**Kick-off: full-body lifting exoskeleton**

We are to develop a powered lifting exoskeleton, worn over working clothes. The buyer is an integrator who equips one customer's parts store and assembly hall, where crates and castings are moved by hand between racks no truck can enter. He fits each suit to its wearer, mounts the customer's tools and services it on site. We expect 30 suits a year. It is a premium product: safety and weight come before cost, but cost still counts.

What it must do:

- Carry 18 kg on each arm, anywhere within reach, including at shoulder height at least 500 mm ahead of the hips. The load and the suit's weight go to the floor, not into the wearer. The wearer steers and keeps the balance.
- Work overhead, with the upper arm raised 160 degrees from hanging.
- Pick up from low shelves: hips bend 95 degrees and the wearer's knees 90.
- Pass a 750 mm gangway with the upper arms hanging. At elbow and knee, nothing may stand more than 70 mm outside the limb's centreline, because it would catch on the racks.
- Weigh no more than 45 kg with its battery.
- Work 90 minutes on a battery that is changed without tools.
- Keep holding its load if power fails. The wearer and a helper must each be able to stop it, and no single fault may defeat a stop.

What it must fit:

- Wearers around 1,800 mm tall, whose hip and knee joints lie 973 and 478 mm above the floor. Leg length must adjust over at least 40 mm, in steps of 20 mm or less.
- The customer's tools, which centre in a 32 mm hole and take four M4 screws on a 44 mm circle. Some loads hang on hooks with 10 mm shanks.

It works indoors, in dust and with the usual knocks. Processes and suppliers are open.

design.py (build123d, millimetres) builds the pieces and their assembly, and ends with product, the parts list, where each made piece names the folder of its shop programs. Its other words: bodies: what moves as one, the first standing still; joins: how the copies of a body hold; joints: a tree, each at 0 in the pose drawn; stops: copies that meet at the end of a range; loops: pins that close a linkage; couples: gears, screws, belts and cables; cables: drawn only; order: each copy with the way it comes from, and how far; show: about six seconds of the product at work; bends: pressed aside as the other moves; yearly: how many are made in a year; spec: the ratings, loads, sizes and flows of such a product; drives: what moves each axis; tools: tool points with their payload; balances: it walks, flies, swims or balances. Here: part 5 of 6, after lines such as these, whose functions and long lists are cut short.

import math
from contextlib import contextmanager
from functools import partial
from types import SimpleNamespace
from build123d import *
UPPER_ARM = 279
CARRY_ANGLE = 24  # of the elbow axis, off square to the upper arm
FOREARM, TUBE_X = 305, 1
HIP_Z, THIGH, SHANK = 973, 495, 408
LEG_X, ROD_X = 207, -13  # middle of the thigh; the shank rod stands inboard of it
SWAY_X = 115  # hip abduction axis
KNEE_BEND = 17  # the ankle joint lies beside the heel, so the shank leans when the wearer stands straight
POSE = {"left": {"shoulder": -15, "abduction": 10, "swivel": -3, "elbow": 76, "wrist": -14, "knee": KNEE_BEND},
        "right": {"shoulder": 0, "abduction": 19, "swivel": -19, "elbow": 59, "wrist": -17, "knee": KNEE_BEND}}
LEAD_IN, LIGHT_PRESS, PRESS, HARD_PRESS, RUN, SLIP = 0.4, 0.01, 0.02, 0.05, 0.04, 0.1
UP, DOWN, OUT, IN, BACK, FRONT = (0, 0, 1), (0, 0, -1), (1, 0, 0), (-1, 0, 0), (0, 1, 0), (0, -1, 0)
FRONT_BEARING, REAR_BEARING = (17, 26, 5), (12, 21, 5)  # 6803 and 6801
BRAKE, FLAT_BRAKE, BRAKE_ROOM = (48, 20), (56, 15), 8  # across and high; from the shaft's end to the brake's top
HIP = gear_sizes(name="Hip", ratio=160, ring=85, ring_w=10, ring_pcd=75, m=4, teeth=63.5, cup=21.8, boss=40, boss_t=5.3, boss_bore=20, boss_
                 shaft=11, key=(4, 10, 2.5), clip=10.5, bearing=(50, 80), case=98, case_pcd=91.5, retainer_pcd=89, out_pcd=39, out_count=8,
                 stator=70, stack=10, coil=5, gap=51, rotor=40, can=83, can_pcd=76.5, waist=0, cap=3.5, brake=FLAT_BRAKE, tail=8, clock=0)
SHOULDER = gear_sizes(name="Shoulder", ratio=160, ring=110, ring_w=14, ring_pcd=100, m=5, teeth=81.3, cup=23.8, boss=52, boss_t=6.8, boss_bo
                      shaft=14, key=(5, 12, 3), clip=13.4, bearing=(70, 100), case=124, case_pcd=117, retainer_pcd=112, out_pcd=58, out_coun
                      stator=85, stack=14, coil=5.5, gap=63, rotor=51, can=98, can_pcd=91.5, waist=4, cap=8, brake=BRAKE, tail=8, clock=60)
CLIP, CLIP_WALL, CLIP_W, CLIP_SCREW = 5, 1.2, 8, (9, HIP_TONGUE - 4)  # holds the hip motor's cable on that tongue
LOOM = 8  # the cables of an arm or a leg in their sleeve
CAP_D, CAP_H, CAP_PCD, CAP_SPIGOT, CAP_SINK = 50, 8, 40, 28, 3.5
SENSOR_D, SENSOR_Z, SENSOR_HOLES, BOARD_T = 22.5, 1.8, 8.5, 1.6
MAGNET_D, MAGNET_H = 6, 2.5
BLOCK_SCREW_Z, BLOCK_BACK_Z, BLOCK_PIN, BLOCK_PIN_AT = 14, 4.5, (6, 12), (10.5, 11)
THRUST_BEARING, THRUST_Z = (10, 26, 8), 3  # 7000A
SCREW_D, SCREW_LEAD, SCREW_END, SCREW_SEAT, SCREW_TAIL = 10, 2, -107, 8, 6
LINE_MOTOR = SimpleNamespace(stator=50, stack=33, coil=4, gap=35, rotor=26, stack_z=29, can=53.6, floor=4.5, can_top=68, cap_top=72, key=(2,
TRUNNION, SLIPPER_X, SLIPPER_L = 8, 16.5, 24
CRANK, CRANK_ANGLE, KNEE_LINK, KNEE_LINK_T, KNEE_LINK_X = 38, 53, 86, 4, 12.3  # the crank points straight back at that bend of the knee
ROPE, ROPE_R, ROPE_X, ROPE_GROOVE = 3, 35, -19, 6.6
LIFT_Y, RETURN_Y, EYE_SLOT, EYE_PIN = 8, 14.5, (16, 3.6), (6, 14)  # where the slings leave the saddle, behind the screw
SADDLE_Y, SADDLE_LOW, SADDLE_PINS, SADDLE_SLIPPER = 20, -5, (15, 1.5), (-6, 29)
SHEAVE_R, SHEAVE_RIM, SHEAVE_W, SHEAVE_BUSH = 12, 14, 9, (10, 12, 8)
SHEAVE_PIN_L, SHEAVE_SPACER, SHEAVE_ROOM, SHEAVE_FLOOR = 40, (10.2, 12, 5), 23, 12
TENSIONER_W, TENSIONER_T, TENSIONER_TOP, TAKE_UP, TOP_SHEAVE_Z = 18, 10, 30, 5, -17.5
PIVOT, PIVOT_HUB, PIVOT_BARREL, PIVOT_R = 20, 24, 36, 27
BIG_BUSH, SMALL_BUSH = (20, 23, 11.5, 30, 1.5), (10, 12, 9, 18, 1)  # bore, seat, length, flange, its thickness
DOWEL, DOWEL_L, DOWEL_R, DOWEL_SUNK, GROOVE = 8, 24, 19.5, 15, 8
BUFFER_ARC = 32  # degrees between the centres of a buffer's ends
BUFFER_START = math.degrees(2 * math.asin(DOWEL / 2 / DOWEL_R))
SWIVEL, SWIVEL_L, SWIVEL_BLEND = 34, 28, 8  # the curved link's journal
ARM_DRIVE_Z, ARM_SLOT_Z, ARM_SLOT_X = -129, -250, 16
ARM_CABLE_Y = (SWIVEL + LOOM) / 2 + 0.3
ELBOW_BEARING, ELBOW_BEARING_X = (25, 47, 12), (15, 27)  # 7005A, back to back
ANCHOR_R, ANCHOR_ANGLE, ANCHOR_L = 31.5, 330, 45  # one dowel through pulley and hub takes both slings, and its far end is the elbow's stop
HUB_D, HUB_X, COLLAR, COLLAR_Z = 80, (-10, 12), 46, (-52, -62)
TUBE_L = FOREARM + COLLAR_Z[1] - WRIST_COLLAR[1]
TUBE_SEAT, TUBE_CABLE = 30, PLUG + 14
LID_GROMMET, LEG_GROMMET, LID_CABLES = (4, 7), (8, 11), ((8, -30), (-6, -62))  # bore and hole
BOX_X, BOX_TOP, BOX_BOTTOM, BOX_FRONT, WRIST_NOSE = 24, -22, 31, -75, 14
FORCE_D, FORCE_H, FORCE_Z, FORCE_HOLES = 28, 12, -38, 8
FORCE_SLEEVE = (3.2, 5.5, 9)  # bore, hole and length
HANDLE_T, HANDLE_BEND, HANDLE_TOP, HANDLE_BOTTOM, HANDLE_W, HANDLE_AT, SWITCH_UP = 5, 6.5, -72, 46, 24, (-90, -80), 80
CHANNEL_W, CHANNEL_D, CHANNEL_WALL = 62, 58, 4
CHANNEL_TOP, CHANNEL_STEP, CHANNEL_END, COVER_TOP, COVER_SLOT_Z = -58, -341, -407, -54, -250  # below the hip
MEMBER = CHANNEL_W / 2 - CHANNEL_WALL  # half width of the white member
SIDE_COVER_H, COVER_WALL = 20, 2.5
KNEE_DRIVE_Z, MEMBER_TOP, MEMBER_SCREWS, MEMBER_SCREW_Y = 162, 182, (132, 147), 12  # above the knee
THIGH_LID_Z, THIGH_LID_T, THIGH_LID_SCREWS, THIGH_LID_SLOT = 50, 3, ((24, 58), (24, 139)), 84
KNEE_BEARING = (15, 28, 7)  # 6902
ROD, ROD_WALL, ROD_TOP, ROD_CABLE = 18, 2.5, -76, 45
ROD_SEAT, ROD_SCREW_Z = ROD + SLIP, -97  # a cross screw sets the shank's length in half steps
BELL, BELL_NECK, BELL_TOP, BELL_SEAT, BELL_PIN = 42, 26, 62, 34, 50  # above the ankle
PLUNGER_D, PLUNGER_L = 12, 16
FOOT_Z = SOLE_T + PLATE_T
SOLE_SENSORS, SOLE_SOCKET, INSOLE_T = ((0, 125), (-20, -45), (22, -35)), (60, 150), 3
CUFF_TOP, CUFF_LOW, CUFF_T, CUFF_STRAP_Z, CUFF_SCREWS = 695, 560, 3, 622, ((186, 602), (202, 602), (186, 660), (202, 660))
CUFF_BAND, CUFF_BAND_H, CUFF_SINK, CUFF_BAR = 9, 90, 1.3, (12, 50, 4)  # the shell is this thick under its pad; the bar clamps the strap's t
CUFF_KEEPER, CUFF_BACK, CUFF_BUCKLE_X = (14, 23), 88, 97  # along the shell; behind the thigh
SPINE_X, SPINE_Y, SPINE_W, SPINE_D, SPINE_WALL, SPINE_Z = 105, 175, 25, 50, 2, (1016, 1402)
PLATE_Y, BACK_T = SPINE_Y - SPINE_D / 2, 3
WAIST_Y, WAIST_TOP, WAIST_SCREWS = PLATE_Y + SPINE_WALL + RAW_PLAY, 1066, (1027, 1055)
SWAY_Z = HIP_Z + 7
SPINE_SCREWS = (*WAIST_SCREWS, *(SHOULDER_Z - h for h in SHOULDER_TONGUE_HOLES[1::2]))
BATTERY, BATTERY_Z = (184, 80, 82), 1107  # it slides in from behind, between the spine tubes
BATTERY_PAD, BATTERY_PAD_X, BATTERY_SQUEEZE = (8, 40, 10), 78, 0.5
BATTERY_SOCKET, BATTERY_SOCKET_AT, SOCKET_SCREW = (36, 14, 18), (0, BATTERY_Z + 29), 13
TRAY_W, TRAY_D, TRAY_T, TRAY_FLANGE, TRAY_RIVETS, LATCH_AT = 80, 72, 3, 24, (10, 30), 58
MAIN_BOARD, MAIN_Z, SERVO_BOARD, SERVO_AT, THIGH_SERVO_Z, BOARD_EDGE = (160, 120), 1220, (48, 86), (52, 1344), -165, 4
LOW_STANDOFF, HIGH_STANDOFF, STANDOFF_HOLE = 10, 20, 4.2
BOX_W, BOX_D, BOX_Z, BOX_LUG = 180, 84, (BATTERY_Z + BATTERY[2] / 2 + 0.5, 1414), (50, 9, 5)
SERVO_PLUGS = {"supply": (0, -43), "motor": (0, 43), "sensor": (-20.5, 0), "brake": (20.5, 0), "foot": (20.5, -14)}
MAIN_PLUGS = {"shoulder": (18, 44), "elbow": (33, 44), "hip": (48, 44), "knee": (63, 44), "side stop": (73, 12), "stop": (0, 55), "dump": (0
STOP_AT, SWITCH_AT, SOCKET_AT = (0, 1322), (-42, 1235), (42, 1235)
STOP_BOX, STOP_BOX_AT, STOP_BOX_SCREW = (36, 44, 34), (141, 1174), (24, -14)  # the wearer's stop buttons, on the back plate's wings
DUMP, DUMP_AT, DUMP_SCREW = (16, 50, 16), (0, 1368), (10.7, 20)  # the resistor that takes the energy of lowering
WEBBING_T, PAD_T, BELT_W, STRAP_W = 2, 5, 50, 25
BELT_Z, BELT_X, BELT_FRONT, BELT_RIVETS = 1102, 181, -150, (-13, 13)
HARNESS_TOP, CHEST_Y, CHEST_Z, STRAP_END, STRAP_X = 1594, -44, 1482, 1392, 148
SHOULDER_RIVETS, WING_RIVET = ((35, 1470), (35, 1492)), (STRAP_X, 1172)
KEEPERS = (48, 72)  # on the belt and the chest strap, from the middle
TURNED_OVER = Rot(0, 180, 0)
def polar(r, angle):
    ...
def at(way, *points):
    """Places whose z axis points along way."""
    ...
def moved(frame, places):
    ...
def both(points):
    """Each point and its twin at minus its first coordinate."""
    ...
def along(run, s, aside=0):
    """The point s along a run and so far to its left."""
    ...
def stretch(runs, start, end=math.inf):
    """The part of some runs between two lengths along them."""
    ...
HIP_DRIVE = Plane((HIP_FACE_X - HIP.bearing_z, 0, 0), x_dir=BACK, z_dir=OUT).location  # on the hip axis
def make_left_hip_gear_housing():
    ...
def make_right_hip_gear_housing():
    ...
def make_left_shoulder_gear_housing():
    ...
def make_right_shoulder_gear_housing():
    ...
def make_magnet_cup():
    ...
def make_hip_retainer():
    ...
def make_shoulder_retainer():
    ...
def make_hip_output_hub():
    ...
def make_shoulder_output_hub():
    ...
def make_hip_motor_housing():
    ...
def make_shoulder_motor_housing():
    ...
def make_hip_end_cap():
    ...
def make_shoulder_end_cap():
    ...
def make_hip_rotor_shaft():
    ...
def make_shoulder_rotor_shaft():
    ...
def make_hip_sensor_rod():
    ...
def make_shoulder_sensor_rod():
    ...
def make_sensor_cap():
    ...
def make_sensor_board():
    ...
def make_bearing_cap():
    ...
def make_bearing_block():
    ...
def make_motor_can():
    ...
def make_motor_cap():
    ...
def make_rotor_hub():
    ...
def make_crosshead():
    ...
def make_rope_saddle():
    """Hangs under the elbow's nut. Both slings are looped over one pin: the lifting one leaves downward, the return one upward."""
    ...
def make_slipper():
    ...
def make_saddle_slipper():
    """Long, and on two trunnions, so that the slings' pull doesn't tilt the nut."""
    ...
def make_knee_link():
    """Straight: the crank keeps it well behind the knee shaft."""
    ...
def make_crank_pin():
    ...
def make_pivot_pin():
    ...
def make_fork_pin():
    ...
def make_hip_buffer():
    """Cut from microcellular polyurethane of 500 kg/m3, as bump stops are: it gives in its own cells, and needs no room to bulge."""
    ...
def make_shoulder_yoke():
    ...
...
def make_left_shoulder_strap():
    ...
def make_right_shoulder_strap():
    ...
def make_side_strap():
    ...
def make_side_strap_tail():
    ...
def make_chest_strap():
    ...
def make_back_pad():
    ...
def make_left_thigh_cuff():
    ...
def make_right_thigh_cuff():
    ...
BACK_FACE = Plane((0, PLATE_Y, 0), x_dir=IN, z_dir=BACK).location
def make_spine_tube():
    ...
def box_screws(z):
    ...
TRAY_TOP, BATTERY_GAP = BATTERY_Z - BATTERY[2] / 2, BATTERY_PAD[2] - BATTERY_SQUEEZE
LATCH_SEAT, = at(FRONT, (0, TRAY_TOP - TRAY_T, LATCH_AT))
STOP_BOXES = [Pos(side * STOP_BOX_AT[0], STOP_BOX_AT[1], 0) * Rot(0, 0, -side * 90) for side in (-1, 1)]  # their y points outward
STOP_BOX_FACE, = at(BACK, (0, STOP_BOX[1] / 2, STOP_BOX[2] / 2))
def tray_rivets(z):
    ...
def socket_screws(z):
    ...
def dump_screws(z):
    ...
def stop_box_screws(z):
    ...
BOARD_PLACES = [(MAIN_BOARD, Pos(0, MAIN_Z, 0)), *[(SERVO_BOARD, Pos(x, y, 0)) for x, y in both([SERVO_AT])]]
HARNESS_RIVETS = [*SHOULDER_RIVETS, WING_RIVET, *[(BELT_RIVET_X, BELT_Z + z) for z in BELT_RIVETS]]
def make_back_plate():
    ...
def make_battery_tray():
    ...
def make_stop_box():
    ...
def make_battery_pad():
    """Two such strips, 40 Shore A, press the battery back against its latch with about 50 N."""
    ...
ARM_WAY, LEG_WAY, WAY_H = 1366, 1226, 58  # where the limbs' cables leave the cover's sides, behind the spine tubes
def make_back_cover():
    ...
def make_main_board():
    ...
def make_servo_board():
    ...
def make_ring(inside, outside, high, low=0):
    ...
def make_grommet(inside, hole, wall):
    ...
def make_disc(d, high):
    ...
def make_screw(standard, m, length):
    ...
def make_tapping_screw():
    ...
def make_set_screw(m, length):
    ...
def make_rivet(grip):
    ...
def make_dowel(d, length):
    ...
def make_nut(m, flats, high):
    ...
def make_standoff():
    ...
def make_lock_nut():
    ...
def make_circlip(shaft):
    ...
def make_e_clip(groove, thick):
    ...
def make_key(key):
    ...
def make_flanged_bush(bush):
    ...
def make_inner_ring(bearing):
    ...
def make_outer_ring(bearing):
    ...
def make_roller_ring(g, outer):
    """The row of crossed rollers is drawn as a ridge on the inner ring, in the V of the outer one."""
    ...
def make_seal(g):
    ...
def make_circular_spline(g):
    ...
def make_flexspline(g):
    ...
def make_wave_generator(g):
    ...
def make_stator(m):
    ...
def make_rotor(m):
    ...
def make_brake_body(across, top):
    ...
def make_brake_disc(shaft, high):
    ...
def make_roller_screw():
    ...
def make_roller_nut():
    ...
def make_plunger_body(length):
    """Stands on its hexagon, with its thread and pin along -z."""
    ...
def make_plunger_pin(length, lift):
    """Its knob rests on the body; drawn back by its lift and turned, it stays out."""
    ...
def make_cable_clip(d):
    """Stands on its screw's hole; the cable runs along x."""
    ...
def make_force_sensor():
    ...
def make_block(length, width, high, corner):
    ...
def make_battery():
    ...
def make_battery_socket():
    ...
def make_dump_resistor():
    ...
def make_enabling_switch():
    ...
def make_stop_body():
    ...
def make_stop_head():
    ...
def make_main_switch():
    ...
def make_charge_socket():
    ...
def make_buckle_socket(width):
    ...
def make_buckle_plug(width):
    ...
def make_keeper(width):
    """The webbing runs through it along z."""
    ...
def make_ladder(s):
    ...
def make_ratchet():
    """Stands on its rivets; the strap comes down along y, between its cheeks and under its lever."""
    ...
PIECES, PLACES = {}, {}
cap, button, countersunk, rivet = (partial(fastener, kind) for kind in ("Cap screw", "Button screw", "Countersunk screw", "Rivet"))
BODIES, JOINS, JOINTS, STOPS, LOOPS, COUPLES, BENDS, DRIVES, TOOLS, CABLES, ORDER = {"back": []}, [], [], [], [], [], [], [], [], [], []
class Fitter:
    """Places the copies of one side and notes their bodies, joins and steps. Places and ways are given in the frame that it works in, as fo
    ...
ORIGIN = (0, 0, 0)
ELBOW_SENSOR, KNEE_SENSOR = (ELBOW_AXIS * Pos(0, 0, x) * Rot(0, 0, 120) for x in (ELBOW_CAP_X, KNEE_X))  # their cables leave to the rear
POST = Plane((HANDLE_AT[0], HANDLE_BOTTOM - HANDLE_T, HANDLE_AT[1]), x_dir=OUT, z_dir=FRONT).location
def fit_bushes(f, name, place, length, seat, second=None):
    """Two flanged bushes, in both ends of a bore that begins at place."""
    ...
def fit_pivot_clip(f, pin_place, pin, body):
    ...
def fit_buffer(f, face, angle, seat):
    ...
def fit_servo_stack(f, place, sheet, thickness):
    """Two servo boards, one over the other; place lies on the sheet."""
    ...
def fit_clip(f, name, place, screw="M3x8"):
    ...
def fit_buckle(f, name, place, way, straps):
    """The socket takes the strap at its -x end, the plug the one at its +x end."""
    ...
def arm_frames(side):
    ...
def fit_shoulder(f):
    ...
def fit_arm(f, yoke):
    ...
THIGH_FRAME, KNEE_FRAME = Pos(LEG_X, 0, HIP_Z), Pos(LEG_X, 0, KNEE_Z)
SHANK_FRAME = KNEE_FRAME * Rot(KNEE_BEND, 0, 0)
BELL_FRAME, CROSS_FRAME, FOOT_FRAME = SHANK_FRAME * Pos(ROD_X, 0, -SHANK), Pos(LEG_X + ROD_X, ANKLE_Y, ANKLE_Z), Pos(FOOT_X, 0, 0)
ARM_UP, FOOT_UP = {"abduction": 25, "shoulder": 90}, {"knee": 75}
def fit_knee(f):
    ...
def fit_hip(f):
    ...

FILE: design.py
def fit_cuff(f):
    f.work_on("thigh", Location())
    level = Pos(0, 0, CUFF_STRAP_Z)
    with f.aside("cuff", FRONT, 200):
        cuff = f.put("Thigh cuff")
        strap = f.put("Cuff strap", level, travel=150)
        f.fix(rivet(f"4x{CUFF_BAND + WEBBING_T}"), CUFF_RIVETS, 12)
        f.put("Cuff pad", level, travel=150, glue=cuff)
    f.fix("Cuff washer", cuff_screws(CUFF_FACE + CUFF_SINK))
    f.fix(button("M4x12"), cuff_screws(CUFF_FACE + CUFF_SINK - 0.8))
    tail, outside = f.put("Cuff tail", level, BACK), CHANNEL_W / 2 + WEBBING_T
    f.put("Cuff bar", *at(BACK, (CUFF_ANCHOR[0], outside, CUFF_STRAP_Z)), travel=30)
    f.fix("Cuff washer", cuff_anchor_screws(outside + CUFF_BAR[2]))
    f.fix(button("M4x10"), cuff_anchor_screws(outside + CUFF_BAR[2] + 0.8))
    fit_buckle(f, "Wide buckle", Plane((CUFF_BUCKLE_X, CUFF_BACK + WEBBING_T / 2, CUFF_STRAP_Z), x_dir=OUT, z_dir=FRONT).location, BACK, (strap, tail))


def fit_leg(f, bar):
    f.work_on("back", Location())
    buffer = fit_buffer(f, Plane((SWAY_X, WAIST_Y, SWAY_Z), x_dir=OUT, z_dir=FRONT), 180 - BUFFER_START - BUFFER_ARC / 2, bar)
    fit_bushes(f, "Pivot bush", *at(FRONT, (SWAY_X, WAIST_Y, SWAY_Z)), PIVOT_BARREL, bar)
    with f.aside("leg", FRONT, 120):
        fit_knee(f)
        f.work_on("thigh", THIGH_FRAME)
        with f.aside("thigh channel", IN):
            fit_servo_stack(f, THIGH_SERVO, f.put("Thigh channel"), CHANNEL_WALL)
            f.fix("Leg grommet", leg_cable_holes(), 15)
            fit_clip(f, "Loom clip", THIGH_CLIP, "M3x6")
        f.fix(button("M5x10"), member_screws(-MEMBER - CHANNEL_WALL, [z - THIGH for z in MEMBER_SCREWS]), 30)
        with f.aside("hip", UP, 120):
            sway_place, sway_pin, dowels = fit_hip(f)
        f.fix(button("M6x12"), tongue_screws(FRONT) + tongue_screws(BACK))
        f.put("Thigh cover", way=OUT)
        f.fix(cap("M4x30"), cover_screws(COVER_SEAT))
        f.fix(button("M4x16"), at(OUT, (SLOT_SEAT, 0, KNEE_DRIVE_Z + BLOCK_SCREW_Z - THIGH)))
        fit_cuff(f)
    f.work_on("rear hip link", Pos(SWAY_X, SWAY_Y, SWAY_Z))
    fit_pivot_clip(f, sway_place, sway_pin, "rear hip link")
    f.hinge("hip abduction", "back", "rear hip link", ORIGIN, FRONT, [dowels[0], bar], {**ARM_UP, "hip": 70})
    BENDS.append([buffer, dowels[-1]])


# ---------------------------------------------------------------- back and harness
def fit_harness(f, plate):
    f.work_on("back", Location())
    upright = Plane(ORIGIN, x_dir=BACK, z_dir=OUT).location
    heads = lambda points, thickness: at(FRONT, *[(x, STRAP_Y - thickness, z) for x, z in points])
    belt = f.put("Belt half", Pos(0, 0, BELT_Z), FRONT)
    f.fix(rivet(f"4x{BACK_T + WEBBING_T}"), heads(HARNESS_RIVETS[-2:], WEBBING_T), 12)
    f.put("Hip pad", Pos(0, 0, BELT_Z), UP, 100, sew=belt)
    strap = f.put("Shoulder strap", upright, FRONT)
    f.fix(rivet(f"4x{BACK_T + PAD_T}"), heads(SHOULDER_RIVETS, PAD_T), 20)
    side, run = upright * Pos(0, 0, STRAP_X), stretch(SIDE_LINE, SIDE_BUCKLE)[0]
    halves = f.put("Side strap", side, FRONT, sew=strap), f.put("Side strap tail", side, FRONT)
    f.fix(rivet(f"4x{BACK_T + WEBBING_T}"), heads([WING_RIVET], WEBBING_T), 12)
    buckle = side * Pos(along(run, 0, -WEBBING_T / 2)) * Rot(0, 0, math.degrees(run[1])) * Rot(-90, 0, 0)
    fit_buckle(f, "Chest buckle", buckle, -Plane(buckle).z_dir, halves)
    chest = f.put("Chest strap", *at(FRONT, (0, CHEST_Y, CHEST_Z)), sew=strap)
    for name, webbing, x, y, z in (("Belt keeper", belt, KEEPERS[0], BELT_FRONT + WEBBING_T / 2, BELT_Z), ("Chest keeper", chest, KEEPERS[1], CHEST_Y - WEBBING_T / 2, CHEST_Z)):
        f.put(name, *at(OUT, (x, y, z)), [(-x - 5, 0, 0), (0, -40, 0)], sew=webbing)
    return belt, chest


def fit_stop(f, place, nut_way):
    f.step([f.copy("Emergency stop", place), f.copy("Emergency stop head", place)], UP, 60, f.frame * place)
    f.step([f.copy("Panel nut", place * Pos(0, 0, -COVER_WALL) * TURNED_OVER)], nut_way, 30, f.frame * place)


def fit_electrics(f, plate):
    f.work_on("back", BACK_FACE)
    low = LOW_STANDOFF - BACK_T
    for hole in moved(BOARD_PLACES[0][1], board_holes(MAIN_BOARD, -BACK_T)):
        f.put("Clinch standoff", hole, DOWN, 30, press=plate)
    f.put("Main board", BOARD_PLACES[0][1] * Pos(0, 0, low))
    f.fix(cap("M3x6"), moved(BOARD_PLACES[0][1], board_holes(MAIN_BOARD, low + BOARD_T)))
    for _, place in BOARD_PLACES[1:]:
        fit_servo_stack(f, place, plate, BACK_T)
    f.put("Dump resistor", Pos(DUMP_AT))
    f.fix(cap("M3x6"), moved(Pos(DUMP_AT), dump_screws(3)))
    f.put("Battery socket", Pos(BATTERY_SOCKET_AT))
    f.fix(cap("M3x8"), moved(Pos(BATTERY_SOCKET_AT), socket_screws(BOX_LUG[2])))
    f.fix("Battery pad", at(UP, *both([(BATTERY_PAD_X, BATTERY_Z, 0)])), glue=plate)
    with f.aside("battery tray", UP):
        f.put("Battery tray")
        latch = [f.copy(name, LATCH_SEAT) for name in ("Battery latch", "Battery latch pin")]
        f.step(latch, FRONT, 30)
    f.fix(rivet(f"4x{BACK_T + TRAY_T}"), tray_rivets(TRAY_T), 12)
    for side, box in zip(POSE, STOP_BOXES):
        with f.aside(f"stop box on the {side}", UP):
            f.put("Stop box", box)
            fit_stop(f, box * STOP_BOX_FACE, [(0, 0, -30), (0, 60, 0)])
        f.fix(cap("M3x8"), moved(box, stop_box_screws(BOX_LUG[2])))
    with f.aside("back cover", UP, 120):
        cover, socket = f.put("Back cover"), Pos(*SOCKET_AT, BOX_D)
        fit_stop(f, Pos(*STOP_AT, BOX_D), DOWN)
        f.put("Charge socket", socket)
        f.put("Panel nut", socket * Pos(0, 0, -COVER_WALL) * TURNED_OVER, travel=30)
        f.put("Main switch", Pos(*SWITCH_AT, BOX_D), snap=cover)
    f.fix(cap("M3x8"), box_screws(BOX_LUG[2]))
    f.put("Battery", Pos(0, BATTERY_Z, BATTERY_GAP), travel=100)
    f.steps[-1]["aside"] = {latch[1]: f.way((0, -6.5, 0))}


def fit_suit():
    left, right = sides = Fitter("left"), Fitter("right")
    bar, yokes = left.put("Waist bar", Pos(0, 0, SWAY_Z)), []
    for f in sides:
        f.put("Spine tube", Pos(SPINE_X, SPINE_Y, 0), travel=80)
        yokes.append(fit_shoulder(f))
        f.work_on("back", Location())
        f.fix(button("M6x10"), at(BACK, *[(SPINE_X, SPINE_Y + SPINE_D / 2, z) for z in SPINE_SCREWS]))
    plate = left.put("Back plate", BACK_FACE, FRONT)
    left.fix(button("M6x12"), at(FRONT, *both([(SPINE_X, STRAP_Y, z) for z in SPINE_SCREWS])))
    for f, yoke in zip(sides, yokes):
        fit_leg(f, bar)
        fit_arm(f, yoke)
    belts, chest_straps = zip(*[fit_harness(f, plate) for f in sides])
    for name, y, z, straps in (("Wide buckle", BELT_FRONT + WEBBING_T / 2, BELT_Z, belts), ("Chest buckle", CHEST_Y - WEBBING_T / 2, CHEST_Z, chest_straps)):
        fit_buckle(left, name, Plane((0, y, z), x_dir=IN, z_dir=BACK).location, FRONT, straps)
    fit_electrics(left, plate)
    left.work_on("back", Location())
    left.put("Back pad", *at(FRONT, (0, STRAP_Y, 0)), glue=plate)
    return sides


SIDES = fit_suit()


def cable(f, d, finish, *legs):
    """legs: a body, a frame on it, and points in that frame. The cable runs through each point along the mean of the chords that meet there."""
    bodies, points = zip(*[(f.named(body), Vector(f.point(p, frame))) for body, frame, *spots in legs for p in spots])
    chords = [(b - a).normalized() for a, b in zip(points, points[1:])]
    ways = [(a + b).normalized() for a, b in zip(chords[:1] + chords, chords + chords[-1:])]
    CABLES.append({"d": d, "finish": finish, "through": [[body, list(point), [round(c, 4) for c in way]] for body, point, way in zip(bodies, points, ways)]})


SHEATH, WHITE_SHEATH = "black rubber", "#d8d8d4 rubber"
MAIN_TOP = BACK_FACE * Pos(0, MAIN_Z, LOW_STANDOFF - BACK_T + BOARD_T)
SENSOR_LEAD = [(0, -CAP_D / 2 - 3, 4.8), (0, -16, 4.8), (0, -8, 4.8)]  # into a sensor's cap


def main_plug(name, height, hand=1):
    return hand * MAIN_PLUGS[name][0], MAIN_PLUGS[name][1], height


def servo_plug(f, name, ahead=0, height=3):
    x, y = SERVO_PLUGS[name]
    return f.sign * x, y + ahead, height


def servo_tops(place, thickness):
    low = place * Pos(0, 0, LOW_STANDOFF - thickness + BOARD_T)
    return low, low * Pos(0, 0, HIGH_STANDOFF + BOARD_T)


def from_side_plug(f, name, way=1):
    """Up from a small plug at a servo board's edge, and along the board to one of its ends."""
    x, y, _ = servo_plug(f, name)
    return [(x, y, 1), (x, y + way * 2, 9), (x * 0.85, y + way * 12, 14), (x * 0.55, way * 34, 13)]


def motor_lead(g, reach_out=6):
    """Into the notch of a geared drive's housing, to its stator."""
    z = g.can_top - 4
    return [(0, -g.can / 2 - reach_out, z), (0, -g.can / 2 + 3, z), (0, 2.5 - g.stator / 2, z)]


def wire_back(f):
    main, (x, y) = ("back", MAIN_TOP), BATTERY_SOCKET_AT
    cable(f, 6, SHEATH, ("back", BACK_FACE, (x, y + BATTERY_SOCKET[1] / 2, 5), (x, BOX_Z[0] + 1, 5.5), (x - 4, BOX_Z[0] + 7.5, 14), (x - 22, BOX_Z[0] + 11, 38), (x - 50, BOX_Z[0] + 21, 42)), (*main, main_plug("battery", 16), main_plug("battery", 1)))
    for name, part, low in (("switch", SWITCH_AT, 27), ("stop", STOP_AT, 28), ("charge", SOCKET_AT, 16)):
        middle = (Vector(main_plug(name, 0)) + Vector(part[0], part[1] - MAIN_Z, 0)) / 2
        cable(f, 3.5, SHEATH, (*main, main_plug(name, 1), main_plug(name, 12), (middle.X, middle.Y, 30)), ("back", BACK_FACE, (*part, BOX_D - low - 10), (*part, BOX_D - low)))
    cable(f, 4, SHEATH, (*main, main_plug("dump", 1), main_plug("dump", 12)), ("back", BACK_FACE, (9, 1284, 22), (5, 1315, 10), (DUMP_AT[0], DUMP_AT[1] - DUMP[1] / 2, DUMP[2] / 2)))


def wire_side_stop(f):
    cable(f, 3.5, SHEATH, ("back", MAIN_TOP, main_plug("side stop", 1, -1), main_plug("side stop", 26, -1)),
          ("back", Location(), (BOX_W / 2 - 4, PLATE_Y + WAY_H - 6, LEG_WAY), (BOX_W / 2 + 4, PLATE_Y + WAY_H - 6, LEG_WAY), (120, 203, 1212), (127, 199, 1184)),
          ("back", BACK_FACE * STOP_BOXES[0], (0, -14, STOP_BOX[2]), (0, -13, STOP_BOX[2] / 2 + 5), (0, -6, STOP_BOX[2] / 2)))


def lay_slings(f):
    """Two endless slings of pre-stretched HMPE, 9 kN a strand, each laid double between the saddle's pin and the forearm's dowel: one bends the elbow, the other straightens it."""
    a = arm_frames(f.side)
    drive, anchor = a.upper * Pos(0, 0, ARM_DRIVE_Z), ANCHOR_ANGLE - POSE[f.side]["elbow"]
    for strand in (1, -1):
        aside, eye = strand * (ROPE / 2 + SLIP), (EYE_PIN[0] + ROPE) / 2
        from_pin = lambda y, way: ("elbow slide", drive * Pos(0, y, a.trunnion + SADDLE_PINS[1]), (0, 0, -way * eye), (strand * eye * 0.7, 0, -way * eye * 0.7), (strand * eye, 0, 0), (strand * (eye - 0.5), 0, way * 7))
        over = lambda sheave, offset, *angles: ("upper arm", sheave, *[(*polar(SHEAVE_R, angle), offset) for angle in angles])

        def to_dowel(lands, way):
            leaves, lane, bight = anchor - way * 52 - 360 * (way < 0), ROPE_X + way * (ROPE / 2 + SLIP), (DOWEL + ROPE) / 2
            count = math.ceil(abs(leaves - lands) / 15)
            wrap = [(ROPE_X + aside, *polar(ROPE_R, angle)) for angle in (lands, *[lands + way * 3 + (leaves - lands) * k / count for k in range(count + 1)])]
            return "forearm", a.elbow, *wrap, (lane, *polar(ANCHOR_R + strand * bight, anchor - way * 3)), (lane, *polar(ANCHOR_R + strand * bight * 0.75, anchor + way * 7)), (lane, *polar(ANCHOR_R, anchor + way * 10))

        cable(f, ROPE, "black fabric", from_pin(LIFT_Y, -1), over(a.upper * LIFT_SHEAVE, -aside, 0, 4, LIFT_BEND / 2, LIFT_BEND - 4, LIFT_BEND), to_dowel(tangent_angle(LIFT_CORNER, 1), 1))
        cable(f, ROPE, "black fabric", from_pin(RETURN_Y, 1), over(drive * TOP_SHEAVE, aside, 180, 176, 135, 90, 45, 2, 0), over(a.upper * RETURN_SHEAVE, aside, 0, 2, CARRY_ANGLE - 2, CARRY_ANGLE),
              to_dowel(tangent_angle((RETURN_SHEAVE * Pos(SHEAVE_R, 0, 0)).position, -1), -1))

def wire_arm(f):
    a, world, g = arm_frames(f.side), Location(), SHOULDER
    low, high = servo_tops(BACK_FACE * Pos(-SERVO_AT[0], SERVO_AT[1], 0), BACK_T)
    motor, drive = a.drive * Rot(0, 0, g.clock), a.upper * Pos(0, 0, ARM_DRIVE_Z)
    for name, board, over in (("shoulder", low, 20), ("elbow", high, 26)):
        cable(f, 5, SHEATH, ("back", MAIN_TOP, main_plug(name, 1, -1), main_plug(name, 12, -1), (-MAIN_PLUGS[name][0] / 2 - 24, 58, over)), ("back", board, servo_plug(f, "supply", -9, 4), servo_plug(f, "supply")))
    cable(f, 5, SHEATH, ("back", low, servo_plug(f, "motor"), servo_plug(f, "motor", 27)), ("back", world, (49, 157, 1432), (46, 155.5, 1447)), ("back", motor, *motor_lead(g, 1)))
    cable(f, 2.5, SHEATH, ("back", low, *from_side_plug(f, "brake"), (7, 58, 8), (7, 72, 6)), ("back", world, (36, 164, 1430), (22, 170, 1452)), ("back", motor, (0, -34, g.cap_top + 11), (0, -BRAKE[0] / 2, g.cap_top + 11)))
    cable(f, 3, SHEATH, ("back", low, *from_side_plug(f, "sensor"), (0, 46, 12), (7, 58, 4), (7, 72, 2)), ("back", world, (32, 160, 1428), (10, 166, 1450)), ("back", motor * Pos(0, 0, g.sensor_z), *SENSOR_LEAD))
    split = (0, ARM_CABLE_Y, -SWIVEL_L - 1)  # the sleeve ends here; the leads of motor, brake, sensor and grip run on unbroken
    cable(f, LOOM, WHITE_SHEATH, ("back", high, servo_plug(f, "motor", 0, 4), servo_plug(f, "motor", 12, 8), (-6, 52, 24), (-20, 27, 28)),
          ("back", world, (BOX_W / 2 - 4, PLATE_Y + WAY_H, ARM_WAY), (122, PLATE_Y + WAY_H, ARM_WAY + 4), (176, 188, 1396), (214, 158, 1440)),
          ("link", a.link, (52, 21, -4), (84, 20, -24)), ("upper arm", a.upper, (9, ARM_CABLE_Y, 44), (0, ARM_CABLE_Y, 8), (0, ARM_CABLE_Y, -6), split))
    cable(f, 5, SHEATH, ("upper arm", a.upper, split, (8, 24, -35), (21, 18.5, -42.5), (27.5, 3, -48), (23, -16, -50), (12, -25.5, -52)), ("upper arm", drive, (1, -28.5, LINE_MOTOR.can_top + 2), (0, -21, LINE_MOTOR.can_top + 1)))
    cable(f, 2.5, SHEATH, ("upper arm", a.upper, split, (-8, 24, -37), (-22, 18, -43), (-28, 5, -46)), ("upper arm", drive, (-BRAKE[0] / 2, 0, LINE_MOTOR.cap_top + 11)))
    groove = lambda x: [(x * 3, 25.5, -38), (x * 12, 26.6, -62), (x * 12.5, 26.6, ARM_DRIVE_Z), (x * 12.5, 26.4, ARM_SLOT_Z + 32), (x * 11.5, 26.4, ARM_SLOT_Z + 24), (x * 2.5, 26.4, ARM_SLOT_Z + 8), (x * 2.3, 26.4, ARM_SLOT_Z), (x * 2.3, 26.4, -UPPER_ARM + 4)]
    cable(f, 3, SHEATH, ("upper arm", a.upper, split, *groove(1)), ("upper arm", a.elbow, (0, 28, 46), (22, 33, 40), (48, 38, 28)), ("upper arm", a.elbow * ELBOW_SENSOR, *SENSOR_LEAD))
    holes = COLLAR_Z[1] - TUBE_CABLE, COLLAR_Z[1] - TUBE_L + TUBE_CABLE
    through_lid = lambda k: [(LID_CABLES[k][0], BOX_BOTTOM + y, LID_CABLES[k][1]) for y in (7, 3, -1, -5)]
    cable(f, 3.5, SHEATH, ("upper arm", a.upper, split, *groove(-1)), ("upper arm", a.elbow, (-11, 29, 39), (-5, 45, 27), (-4, 58, -5)),
          ("forearm", a.forearm, (-2, 56, -40), (TUBE_X, 34, holes[0] + 16), (TUBE_X, 15.5, holes[0]), (TUBE_X, 0, holes[0] - 24), (TUBE_X, 0, holes[1] + 24), (TUBE_X, 15.5, holes[1]), (TUBE_X, 32, holes[1] - 20)),
          ("grip", a.grip, (4, 48, 10), (8, 48, -18), *through_lid(0), (8, BOX_TOP + 17, -32)))
    cable(f, 3, SHEATH, ("grip", a.grip * FORCE_SEAT, (0, 0, 0), (0, 0, -10)), ("grip", a.grip, (-6, 2, FORCE_Z), (-3, BOX_TOP + 17, FORCE_Z)))
    cable(f, 2.5, SHEATH, ("grip", a.grip * POST, (0, 4, SWITCH_UP), (0, 5.5, SWITCH_UP - 7), (0, 6, 30), (0, 6, 22), (0, 11, 15), (0, 20, 13)),
          ("grip", a.grip, (-80, 36, -52), (-50, 47, -56), (-14, 46, -61), *through_lid(1), (-4, BOX_TOP + 17, -60)))


def wire_leg(f):
    world, (upper, lower), half = Location(), LEG_CABLE_Z, CHANNEL_W / 2
    knee_board, hip_board = servo_tops(THIGH_FRAME * THIGH_SERVO, CHANNEL_WALL)
    motor = Pos(0, 0, HIP_Z) * HIP_DRIVE
    through_clip = lambda way: [(way * x, CLIP_SCREW[0], LOOM / 2 + CLIP_WALL) for x in (-CLIP_W, 0, CLIP_W)]
    start, fork = (-60, 28, 34), (24, 10, lower + 23)  # the hip's and the knee's supplies share a sleeve between these; it hangs in a loop that still bends on four diameters with the hip fully flexed
    cable(f, LOOM, SHEATH, ("back", MAIN_TOP, start), ("back", world, (BOX_W / 2 - 8, PLATE_Y + WAY_H, LEG_WAY + 1), (BOX_W / 2 + 2, PLATE_Y + WAY_H, LEG_WAY - 1), (108, PLATE_Y + WAY_H + 2, LEG_WAY - 24), (114, 208, 1150), (124, 208, 1050), (160, 200, 1020)),
          ("rear hip link", world, (184, 135, 1024), (186, 80, 1010)), ("side hip link", Pos(0, 0, HIP_Z) * HIP_CLIP, *through_clip(1)), ("side hip link", world, (188, 94, 860)),
          ("thigh", THIGH_FRAME, (-16, 122, upper - 120), (-13, 113, upper - 152), (-9, 86, upper - 165), (-5, 59, upper - 153), (0, half + 15, upper - 120)), ("thigh", THIGH_FRAME * THIGH_CLIP, *through_clip(1)),
          ("thigh", THIGH_FRAME, (8, half + 17, upper - 16), (8, half + 6, upper - 0.5), (8, half - 2, upper), (9, half - 10, upper - 1), (22, 14, upper - 22), fork))
    for name, board in (("hip", hip_board), ("knee", knee_board)):
        cable(f, 5, SHEATH, ("back", MAIN_TOP, main_plug(name, 1, -1), main_plug(name, 14, -1), start))
        cable(f, 5, SHEATH, ("thigh", THIGH_FRAME, fork, (18, 5, lower - 5 * (name == "knee"))), ("thigh", board, servo_plug(f, "supply", -9, 5), servo_plug(f, "supply")))
    cable(f, 2.5, SHEATH, ("thigh", hip_board, *from_side_plug(f, "brake")), ("thigh", THIGH_FRAME, (36, 0, -97), (42, 0, -68), (54, 0, -52)), ("thigh", motor, (0, -42, HIP.cap_top + 6), (0, -FLAT_BRAKE[0] / 2, HIP.cap_top + 8)))
    cable(f, 2.5, SHEATH, ("thigh", knee_board, *from_side_plug(f, "brake", -1)), ("thigh", KNEE_FRAME * Pos(0, 0, KNEE_DRIVE_Z), (-10, f.sign * 16, LINE_MOTOR.cap_top + BRAKE[1])))
    cable(f, 5, SHEATH, ("thigh", hip_board, servo_plug(f, "motor"), servo_plug(f, "motor", 6, 5)), ("thigh", motor, *[(0, way * CLIP_W / 2 - CLIP_SCREW[1], CLIP / 2 + CLIP_WALL) for way in (-1, 1)]),
          ("thigh", THIGH_FRAME, (24, -1, -82), (40, -2, -66)), ("thigh", motor, *motor_lead(HIP, 7)))
    cable(f, 3, SHEATH, ("thigh", hip_board, *from_side_plug(f, "sensor")), ("thigh", THIGH_FRAME, (32, 3, -97), (42, 4, -68), (56, 3, -53)), ("thigh", motor * Pos(0, 0, HIP.sensor_z), (0, -38, -3), *SENSOR_LEAD))
    cable(f, 5, SHEATH, ("thigh", knee_board, servo_plug(f, "motor"), (-3, 53, 7), (-10, 55, 26), (-14, 44, 42), (-16, -30, 42)),
          ("thigh", KNEE_FRAME * Pos(0, 0, KNEE_DRIVE_Z), (28, -12, LINE_MOTOR.cap_top + 24), (30, -2, LINE_MOTOR.cap_top + 3), (26, 0, LINE_MOTOR.can_top + 0.5), (21, 0, LINE_MOTOR.can_top + 1)))
    behind = lambda x: [(8 + x, half - 9, lower + 1), (8 + x, half + 3, lower - 1), (10 + x, half + 6, lower - 20), (14 + x, half + 2.5, CHANNEL_STEP), (12 + 5.5 * x, half - 1, -THIGH + THIGH_LID_SLOT + 10)]
    cable(f, 3, SHEATH, ("thigh", knee_board, *from_side_plug(f, "sensor", -1), (8, -52, 20)), ("thigh", THIGH_FRAME, *behind(2)), ("thigh", KNEE_FRAME, (30, 35, 36)), ("thigh", KNEE_FRAME * KNEE_SENSOR, *SENSOR_LEAD))
    (socket_x, socket_y), hole = SOLE_SOCKET, BELL_SEAT + ROD_CABLE
    cable(f, 3.5, SHEATH, ("thigh", knee_board, *from_side_plug(f, "foot", -1), (10, -52, 17)), ("thigh", THIGH_FRAME, *behind(-2)), ("thigh", KNEE_FRAME, (0, 54, 8)),
          ("shank", SHANK_FRAME, (-3, 34, -46), (ROD_X + 2, 13, -63), (ROD_X, 1, -70), (ROD_X + 3.5, 0, ROD_TOP - 12), (ROD_X + 4.2, 0, ROD_SCREW_Z), (ROD_X + 3, 0, ROD_TOP - 40)), ("shank", BELL_FRAME, (0, 0, hole + 50), (0, 0, hole + 20), (0, ROD / 2 - 1, hole), (0, 26, hole - 18), (0, 42, 10)),
          ("foot", FOOT_FRAME, (ROCKER_X - 20, 180, 44), (socket_x, socket_y + 22, 15), (socket_x, socket_y + 9, FOOT_Z + 3.5)))
    for x, y in SOLE_SENSORS:
        cable(f, 0.3, SHEATH, ("foot", FOOT_FRAME * Pos(0, 0, FOOT_Z + 0.15), (socket_x - 6, socket_y - 5, 0), (34, 132, 0), (x + 8, y + 4, 0)))


wire_back(SIDES[0])
for fitter in SIDES:
    wire_arm(fitter)
    wire_leg(fitter)
    wire_side_stop(fitter)
    lay_slings(fitter)


def placed(piece, name):
    return [place * piece for place in PLACES[name]]


def pair(**angles):
    """The same angles for both sides, counted from the hanging arm and the straight leg."""
    return {f"{side} {joint}": angle - POSE[side].get(joint, 0) for joint, angle in angles.items() for side in POSE}


def stride(side, hip, knee):
    return {f"{side} hip": hip, f"{side} knee": knee - KNEE_BEND}


if __name__ == "__main__":
    assembly = Compound(children=[
        *placed(make_waist_bar(), "Waist bar"),  # Waist bar
        *placed(make_spine_tube(), "Spine tube"),  # Spine tube
        *placed(make_left_shoulder_gear_housing(), "Left shoulder gear housing"),  # Left shoulder gear housing
        *placed(make_shoulder_retainer(), "Shoulder retainer"),  # Shoulder retainer
        *placed(make_shoulder_output_hub(), "Shoulder output hub"),  # Shoulder output hub
        *placed(make_shoulder_motor_housing(), "Shoulder motor housing"),  # Shoulder motor housing
        *placed(make_shoulder_rotor_shaft(), "Shoulder rotor shaft"),  # Shoulder rotor shaft
        *placed(make_shoulder_end_cap(), "Shoulder end cap"),  # Shoulder end cap
        *placed(make_shoulder_sensor_rod(), "Shoulder sensor rod"),  # Shoulder sensor rod
        *placed(make_magnet_cup(), "Magnet cup"),  # Magnet cup
        *placed(make_sensor_cap(), "Sensor cap"),  # Sensor cap
        *placed(make_sensor_board(), "Sensor board"),  # Sensor board
        *placed(make_shoulder_yoke(), "Shoulder yoke"),  # Shoulder yoke
        *placed(make_right_shoulder_gear_housing(), "Right shoulder gear housing"),  # Right shoulder gear housing
        *placed(make_back_plate(), "Back plate"),  # Back plate
        *placed(make_hip_buffer(), "Hip buffer"),  # Hip buffer
        *placed(make_lower_thigh(), "Lower thigh"),  # Lower thigh
        *placed(make_bearing_block(), "Bearing block"),  # Bearing block
        *placed(make_crosshead(), "Crosshead"),  # Crosshead
        *placed(make_motor_can(), "Motor can"),  # Motor can
        *placed(make_rotor_hub(), "Rotor hub"),  # Rotor hub
        *placed(make_motor_cap(), "Motor cap"),  # Motor cap
        *placed(make_knee_link(), "Knee link"),  # Knee link
        *placed(make_left_shank_head(), "Left shank head"),  # Left shank head
        *placed(make_crank_pin(), "Crank pin"),  # Crank pin
        *placed(make_slipper(), "Slipper"),  # Slipper
        *placed(make_knee_shaft(), "Knee shaft"),  # Knee shaft
        *placed(make_bearing_cap(), "Bearing cap"),  # Bearing cap
        *placed(make_thigh_lid(), "Thigh lid"),  # Thigh lid
        *placed(make_left_shank_cover(), "Left shank cover"),  # Left shank cover
        *placed(make_left_foot_plate(), "Left foot plate"),  # Left foot plate
        *placed(make_foot_rocker(), "Foot rocker"),  # Foot rocker
        *placed(make_sole(), "Sole"),  # Sole
        *placed(make_insole(), "Insole"),  # Insole
        *placed(make_heel_cup(), "Heel cup"),  # Heel cup
        *placed(make_toe_strap(), "Toe strap"),  # Toe strap
        *placed(make_ankle_strap(), "Ankle strap"),  # Ankle strap
        *placed(make_ankle_cross(), "Ankle cross"),  # Ankle cross
        *placed(make_fork_pin(), "Fork pin"),  # Fork pin
        *placed(make_ankle_bell(), "Ankle bell"),  # Ankle bell
        *placed(make_shank_rod(), "Shank rod"),  # Shank rod
        *placed(make_heel_plate(), "Heel plate"),  # Heel plate
        *placed(make_left_thigh_channel(), "Left thigh channel"),  # Left thigh channel
        *placed(make_servo_board(), "Servo board"),  # Servo board
        *placed(make_left_hip_gear_housing(), "Left hip gear housing"),  # Left hip gear housing
        *placed(make_right_hip_gear_housing(), "Right hip gear housing"),  # Right hip gear housing
        *placed(make_hip_retainer(), "Hip retainer"),  # Hip retainer
        *placed(make_hip_output_hub(), "Hip output hub"),  # Hip output hub
        *placed(make_hip_motor_housing(), "Hip motor housing"),  # Hip motor housing
        *placed(make_hip_rotor_shaft(), "Hip rotor shaft"),  # Hip rotor shaft
        *placed(make_hip_end_cap(), "Hip end cap"),  # Hip end cap
        *placed(make_hip_sensor_rod(), "Hip sensor rod"),  # Hip sensor rod
        *placed(make_left_side_hip_link(), "Left side hip link"),  # Left side hip link
        *placed(make_pivot_pin(), "Pivot pin"),  # Pivot pin
        *placed(make_rear_hip_link(), "Rear hip link"),  # Rear hip link
        *placed(make_thigh_cover(), "Thigh cover"),  # Thigh cover
        *placed(make_left_thigh_cuff(), "Left thigh cuff"),  # Left thigh cuff
        *placed(make_cuff_strap(), "Cuff strap"),  # Cuff strap
        *placed(make_cuff_pad(), "Cuff pad"),  # Cuff pad
        *placed(make_cuff_tail(), "Cuff tail"),  # Cuff tail
        *placed(make_cuff_bar(), "Cuff bar"),  # Cuff bar
        *placed(make_upper_arm_housing(), "Upper arm housing"),  # Upper arm housing
        *placed(make_curved_link(), "Curved link"),  # Curved link
        *placed(make_swivel_plate(), "Swivel plate"),  # Swivel plate
        *placed(make_rope_saddle(), "Rope saddle"),  # Rope saddle
        *placed(make_saddle_slipper(), "Saddle slipper"),  # Saddle slipper
        *placed(make_swivel_cap(), "Swivel cap"),  # Swivel cap
        *placed(make_sheave(), "Sheave"),  # Sheave
        *placed(make_tensioner(), "Tensioner"),  # Tensioner
        *placed(make_dowel_sleeve(), "Dowel sleeve"),  # Dowel sleeve
        *placed(make_left_rope_guard(), "Left rope guard"),  # Left rope guard
        *placed(make_right_rope_guard(), "Right rope guard"),  # Right rope guard
        *placed(make_left_elbow_bracket(), "Left elbow bracket"),  # Left elbow bracket
        *placed(make_forearm_hub(), "Forearm hub"),  # Forearm hub
        *placed(make_pulley_shaft(), "Pulley shaft"),  # Pulley shaft
        *placed(make_forearm_tube(), "Forearm tube"),  # Forearm tube
        *placed(make_wrist_end(), "Wrist end"),  # Wrist end
        *placed(make_left_sensor_box(), "Left sensor box"),  # Left sensor box
        *placed(make_box_lid(), "Box lid"),  # Box lid
        *placed(make_grip_frame(), "Grip frame"),  # Grip frame
        *placed(make_left_handle_bracket(), "Left handle bracket"),  # Left handle bracket
        *placed(make_handle_post(), "Handle post"),  # Handle post
        *placed(make_elbow_ring(), "Elbow ring"),  # Elbow ring
        *placed(make_upper_arm_lid(), "Upper arm lid"),  # Upper arm lid
        *placed(make_upper_arm_cover(), "Upper arm cover"),  # Upper arm cover
        *placed(make_right_shank_head(), "Right shank head"),  # Right shank head
        *placed(make_right_shank_cover(), "Right shank cover"),  # Right shank cover
        *placed(make_right_foot_plate(), "Right foot plate"),  # Right foot plate
        *placed(make_right_thigh_channel(), "Right thigh channel"),  # Right thigh channel
        *placed(make_right_side_hip_link(), "Right side hip link"),  # Right side hip link
        *placed(make_right_thigh_cuff(), "Right thigh cuff"),  # Right thigh cuff
        *placed(make_right_elbow_bracket(), "Right elbow bracket"),  # Right elbow bracket
        *placed(make_right_sensor_box(), "Right sensor box"),  # Right sensor box
        *placed(make_right_handle_bracket(), "Right handle bracket"),  # Right handle bracket
        *placed(make_belt_half(), "Belt half"),  # Belt half
        *placed(make_left_hip_pad(), "Left hip pad"),  # Left hip pad
        *placed(make_left_shoulder_strap(), "Left shoulder strap"),  # Left shoulder strap
        *placed(make_side_strap(), "Side strap"),  # Side strap
        *placed(make_side_strap_tail(), "Side strap tail"),  # Side strap tail
        *placed(make_chest_strap(), "Chest strap"),  # Chest strap
        *placed(make_right_hip_pad(), "Right hip pad"),  # Right hip pad
        *placed(make_right_shoulder_strap(), "Right shoulder strap"),  # Right shoulder strap
        *placed(make_main_board(), "Main board"),  # Main board
        *placed(make_battery_pad(), "Battery pad"),  # Battery pad
        *placed(make_battery_tray(), "Battery tray"),  # Battery tray
        *placed(make_stop_box(), "Stop box"),  # Stop box
        *placed(make_back_cover(), "Back cover"),  # Back cover
        *placed(make_back_pad(), "Back pad"),  # Back pad
        *placed(make_roller_ring(SHOULDER, outer=True), "Shoulder roller bearing outer ring"),  # Shoulder roller bearing outer ring
        *placed(make_roller_ring(SHOULDER, outer=False), "Shoulder roller bearing inner ring"),  # Shoulder roller bearing inner ring
        *placed(make_seal(SHOULDER), "Shoulder seal"),  # Shoulder seal
        *placed(make_flexspline(SHOULDER), "Shoulder flexspline"),  # Shoulder flexspline
        *placed(make_circular_spline(SHOULDER), "Shoulder circular spline"),  # Shoulder circular spline
        *placed(make_outer_ring(FRONT_BEARING), "Front bearing outer ring"),  # Front bearing outer ring
        *placed(make_inner_ring(FRONT_BEARING), "Front bearing inner ring"),  # Front bearing inner ring
        *placed(make_stator(SHOULDER), "Shoulder stator"),  # Shoulder stator
        *placed(make_rotor(SHOULDER), "Shoulder rotor"),  # Shoulder rotor
        *placed(make_key(SHOULDER.key), "Shoulder key"),  # Shoulder key
        *placed(make_wave_generator(SHOULDER), "Shoulder wave generator"),  # Shoulder wave generator
        *placed(make_circlip(SHOULDER.shaft), "Shoulder circlip"),  # Shoulder circlip
        *placed(make_outer_ring(REAR_BEARING), "Rear bearing outer ring"),  # Rear bearing outer ring
        *placed(make_inner_ring(REAR_BEARING), "Rear bearing inner ring"),  # Rear bearing inner ring
        *placed(make_brake_body(*BRAKE), "Shoulder brake"),  # Shoulder brake
        *placed(make_brake_disc(SHOULDER.tail, BRAKE[1]), "Shoulder brake disc"),  # Shoulder brake disc
        *placed(make_brake_body(*BRAKE), "Elbow brake"),  # Elbow brake
        *placed(make_brake_disc(SCREW_TAIL, BRAKE[1]), "Elbow brake disc"),  # Elbow brake disc
        *placed(make_brake_body(*FLAT_BRAKE), "Hip brake"),  # Hip brake
        *placed(make_brake_disc(HIP.tail, FLAT_BRAKE[1]), "Hip brake disc"),  # Hip brake disc
        *placed(make_brake_body(*BRAKE), "Knee brake"),  # Knee brake
        *placed(make_brake_disc(SCREW_TAIL, BRAKE[1]), "Knee brake disc"),  # Knee brake disc
        *placed(make_disc(MAGNET_D, MAGNET_H), "Magnet"),  # Magnet
        *placed(make_flanged_bush(BIG_BUSH), "Pivot bush"),  # Pivot bush
        *placed(make_outer_ring(THRUST_BEARING), "Thrust bearing outer ring"),  # Thrust bearing outer ring
        *placed(make_inner_ring(THRUST_BEARING), "Thrust bearing inner ring"),  # Thrust bearing inner ring
        *placed(make_roller_screw(), "Roller screw"),  # Roller screw
        *placed(make_roller_nut(), "Roller nut"),  # Roller nut
        *placed(make_dowel(*BLOCK_PIN), "Block pin"),  # Block pin
        *placed(make_dowel(*EYE_PIN), "Eye pin"),  # Eye pin
        *placed(make_key(LINE_MOTOR.key), "Screw drive key"),  # Screw drive key
        *placed(make_stator(LINE_MOTOR), "Screw drive stator"),  # Screw drive stator
        *placed(make_rotor(LINE_MOTOR), "Screw drive rotor"),  # Screw drive rotor
        *placed(make_nut(8, 13, 4), "Screw nut"),  # Screw nut
        *placed(make_ring(TRUNNION, TRUNNION + 2, KNEE_LINK_T), "Link bush"),  # Link bush
        *placed(make_e_clip(6, 0.7), "Crank clip"),  # Crank clip
        *placed(make_outer_ring(KNEE_BEARING), "Knee bearing outer ring"),  # Knee bearing outer ring
        *placed(make_inner_ring(KNEE_BEARING), "Knee bearing inner ring"),  # Knee bearing inner ring
        *placed(make_disc(18, 0.5), "Sole sensor"),  # Sole sensor
        *placed(make_ratchet(), "Ratchet"),  # Ratchet
        *placed(make_ladder(TOE_STRAP), "Toe strap ladder"),  # Toe strap ladder
        *placed(make_ladder(ANKLE_STRAP), "Ankle strap ladder"),  # Ankle strap ladder
        *placed(make_block(12, 18, 7, 1), "Sole socket"),  # Sole socket
        *placed(make_keeper(BELT_W), "Belt keeper"),  # Belt keeper
        *placed(make_keeper(STRAP_W), "Chest keeper"),  # Chest keeper
        *placed(make_dowel(PLUNGER_D, PLUNGER_L), "Ankle spring"),  # Ankle spring
        *placed(make_flanged_bush(SMALL_BUSH), "Fork bush"),  # Fork bush
        *placed(make_e_clip(8, 1), "Fork clip"),  # Fork clip
        *placed(make_dowel(4, BELL_NECK), "Bell pin"),  # Bell pin
        *placed(make_nut(4, 7, 5), "Clamp nut"),  # Clamp nut
        *placed(make_ring(3, STANDOFF_HOLE, LOW_STANDOFF), "Clinch standoff"),  # Clinch standoff
        *placed(make_standoff(), "Stacking standoff"),  # Stacking standoff
        *placed(make_grommet(*LEG_GROMMET, CHANNEL_WALL), "Leg grommet"),  # Leg grommet
        *placed(make_roller_ring(HIP, outer=True), "Hip roller bearing outer ring"),  # Hip roller bearing outer ring
        *placed(make_roller_ring(HIP, outer=False), "Hip roller bearing inner ring"),  # Hip roller bearing inner ring
        *placed(make_seal(HIP), "Hip seal"),  # Hip seal
        *placed(make_flexspline(HIP), "Hip flexspline"),  # Hip flexspline
        *placed(make_circular_spline(HIP), "Hip circular spline"),  # Hip circular spline
        *placed(make_stator(HIP), "Hip stator"),  # Hip stator
        *placed(make_rotor(HIP), "Hip rotor"),  # Hip rotor
        *placed(make_key(HIP.key), "Hip key"),  # Hip key
        *placed(make_wave_generator(HIP), "Hip wave generator"),  # Hip wave generator
        *placed(make_circlip(HIP.shaft), "Hip circlip"),  # Hip circlip
        *placed(make_cable_clip(CLIP), "Cable clip"),  # Cable clip
        *placed(make_cable_clip(LOOM), "Loom clip"),  # Loom clip
        *placed(make_dowel(DOWEL, DOWEL_L), "Stop dowel"),  # Stop dowel
        *placed(make_circlip(PIVOT), "Pivot circlip"),  # Pivot circlip
        *placed(make_ring(4.3, 9, 0.8), "Cuff washer"),  # Cuff washer
        *placed(make_buckle_socket(BELT_W), "Wide buckle socket"),  # Wide buckle socket
        *placed(make_buckle_plug(BELT_W), "Wide buckle plug"),  # Wide buckle plug
        *placed(make_ring(*SHEAVE_BUSH), "Sheave bush"),  # Sheave bush
        *placed(make_ring(*SHEAVE_SPACER), "Sheave spacer"),  # Sheave spacer
        *placed(make_dowel(SHEAVE_BUSH[0], SHEAVE_PIN_L), "Sheave pin"),  # Sheave pin
        *placed(make_dowel(SHEAVE_BUSH[0], TENSIONER_W), "Tensioner pin"),  # Tensioner pin
        *placed(make_dowel(DOWEL, ANCHOR_L), "Anchor dowel"),  # Anchor dowel
        *placed(make_ring(4.3, 9, 0.8), "Tensioner washer"),  # Tensioner washer
        *placed(make_ring(6.4, 12, 1.6), "Sleeve washer"),  # Sleeve washer
        *placed(make_set_screw(5, JACK_L), "Jack screw"),  # Jack screw
        *placed(make_set_screw(4, 5), "Grease plug"),  # Grease plug
        *placed(make_plunger_body(PIVOT_BARREL + 1), "Arm lock"),  # Arm lock
        *placed(make_plunger_pin(PIVOT_BARREL + 1, 6), "Arm lock pin"),  # Arm lock pin
        *placed(make_plunger_body(TRAY_T), "Battery latch"),  # Battery latch
        *placed(make_plunger_pin(TRAY_T, 0), "Battery latch pin"),  # Battery latch pin
        *placed(make_outer_ring(ELBOW_BEARING), "Elbow bearing outer ring"),  # Elbow bearing outer ring
        *placed(make_inner_ring(ELBOW_BEARING), "Elbow bearing inner ring"),  # Elbow bearing inner ring
        *placed(make_ring(FORCE_SLEEVE[0], FORCE_SLEEVE[1] - SLIP, FORCE_SLEEVE[2]), "Cable sleeve"),  # Cable sleeve
        *placed(make_block(28, 40, 12, 2), "Force amplifier"),  # Force amplifier
        *placed(make_grommet(*LID_GROMMET, 2), "Lid grommet"),  # Lid grommet
        *placed(make_force_sensor(), "Force sensor"),  # Force sensor
        *placed(make_enabling_switch(), "Enabling switch"),  # Enabling switch
        *placed(make_tapping_screw(), "Post screw"),  # Post screw
        *placed(make_lock_nut(), "Elbow lock nut"),  # Elbow lock nut
        *placed(make_buckle_socket(STRAP_W), "Chest buckle socket"),  # Chest buckle socket
        *placed(make_buckle_plug(STRAP_W), "Chest buckle plug"),  # Chest buckle plug
        *placed(make_battery(), "Battery"),  # Battery
        *placed(make_battery_socket(), "Battery socket"),  # Battery socket
        *placed(make_dump_resistor(), "Dump resistor"),  # Dump resistor
        *placed(make_stop_body(), "Emergency stop"),  # Emergency stop
        *placed(make_stop_head(), "Emergency stop head"),  # Emergency stop head
        *placed(make_charge_socket(), "Charge socket"),  # Charge socket
        *placed(make_nut(16, 19, 2.5), "Panel nut"),  # Panel nut
        *placed(make_main_switch(), "Main switch"),  # Main switch
        *placed(make_screw("ISO7380", 3, 6), "Button screw M3x6"),  # Button screw M3x6
        *placed(make_screw("ISO7380", 3, 8), "Button screw M3x8"),  # Button screw M3x8
        *placed(make_screw("ISO7380", 3, 25), "Button screw M3x25"),  # Button screw M3x25
        *placed(make_screw("ISO7380", 4, 10), "Button screw M4x10"),  # Button screw M4x10
        *placed(make_screw("ISO7380", 4, 12), "Button screw M4x12"),  # Button screw M4x12
        *placed(make_screw("ISO7380", 4, 16), "Button screw M4x16"),  # Button screw M4x16
        *placed(make_screw("ISO7380", 5, 10), "Button screw M5x10"),  # Button screw M5x10
        *placed(make_screw("ISO7380", 6, 10), "Button screw M6x10"),  # Button screw M6x10
        *placed(make_screw("ISO7380", 6, 12), "Button screw M6x12"),  # Button screw M6x12
        *placed(make_screw("ISO4762", 2, 6), "Cap screw M2x6"),  # Cap screw M2x6
        *placed(make_screw("ISO4762", 2.5, 6), "Cap screw M2.5x6"),  # Cap screw M2.5x6
        *placed(make_screw("ISO4762", 2.5, 12), "Cap screw M2.5x12"),  # Cap screw M2.5x12
        *placed(make_screw("ISO4762", 3, 6), "Cap screw M3x6"),  # Cap screw M3x6
        *placed(make_screw("ISO4762", 3, 8), "Cap screw M3x8"),  # Cap screw M3x8
        *placed(make_screw("ISO4762", 3, 10), "Cap screw M3x10"),  # Cap screw M3x10
        *placed(make_screw("ISO4762", 3, 12), "Cap screw M3x12"),  # Cap screw M3x12
        *placed(make_screw("ISO4762", 3, 20), "Cap screw M3x20"),  # Cap screw M3x20
        *placed(make_screw("ISO4762", 3, 25), "Cap screw M3x25"),  # Cap screw M3x25
        *placed(make_screw("ISO4762", 3, 30), "Cap screw M3x30"),  # Cap screw M3x30
        *placed(make_screw("ISO4762", 3, 60), "Cap screw M3x60"),  # Cap screw M3x60
        *placed(make_screw("ISO4762", 4, 16), "Cap screw M4x16"),  # Cap screw M4x16
        *placed(make_screw("ISO4762", 4, 20), "Cap screw M4x20"),  # Cap screw M4x20
        *placed(make_screw("ISO4762", 4, 25), "Cap screw M4x25"),  # Cap screw M4x25
        *placed(make_screw("ISO4762", 4, 30), "Cap screw M4x30"),  # Cap screw M4x30
        *placed(make_screw("ISO4762", 4, 35), "Cap screw M4x35"),  # Cap screw M4x35
        *placed(make_screw("ISO4762", 5, 20), "Cap screw M5x20"),  # Cap screw M5x20
        *placed(make_screw("ISO4762", 5, 25), "Cap screw M5x25"),  # Cap screw M5x25
        *placed(make_screw("ISO4762", 6, 16), "Cap screw M6x16"),  # Cap screw M6x16
        *placed(make_screw("ISO4762", 6, 25), "Cap screw M6x25"),  # Cap screw M6x25
        *placed(make_screw("ISO4762", 6, 30), "Cap screw M6x30"),  # Cap screw M6x30
        *placed(make_screw("ISO4762", 8, 20), "Cap screw M8x20"),  # Cap screw M8x20
        *placed(make_screw("ISO10642", 2.5, 10), "Countersunk screw M2.5x10"),  # Countersunk screw M2.5x10
        *placed(make_screw("ISO10642", 3, 10), "Countersunk screw M3x10"),  # Countersunk screw M3x10
        *placed(make_screw("ISO10642", 3, 12), "Countersunk screw M3x12"),  # Countersunk screw M3x12
        *placed(make_screw("ISO10642", 4, 10), "Countersunk screw M4x10"),  # Countersunk screw M4x10
        *placed(make_rivet(5), "Rivet 4x5"),  # Rivet 4x5
        *placed(make_rivet(6), "Rivet 4x6"),  # Rivet 4x6
        *placed(make_rivet(7), "Rivet 4x7"),  # Rivet 4x7
        *placed(make_rivet(8), "Rivet 4x8"),  # Rivet 4x8
        *placed(make_rivet(11), "Rivet 4x11"),  # Rivet 4x11
    ])
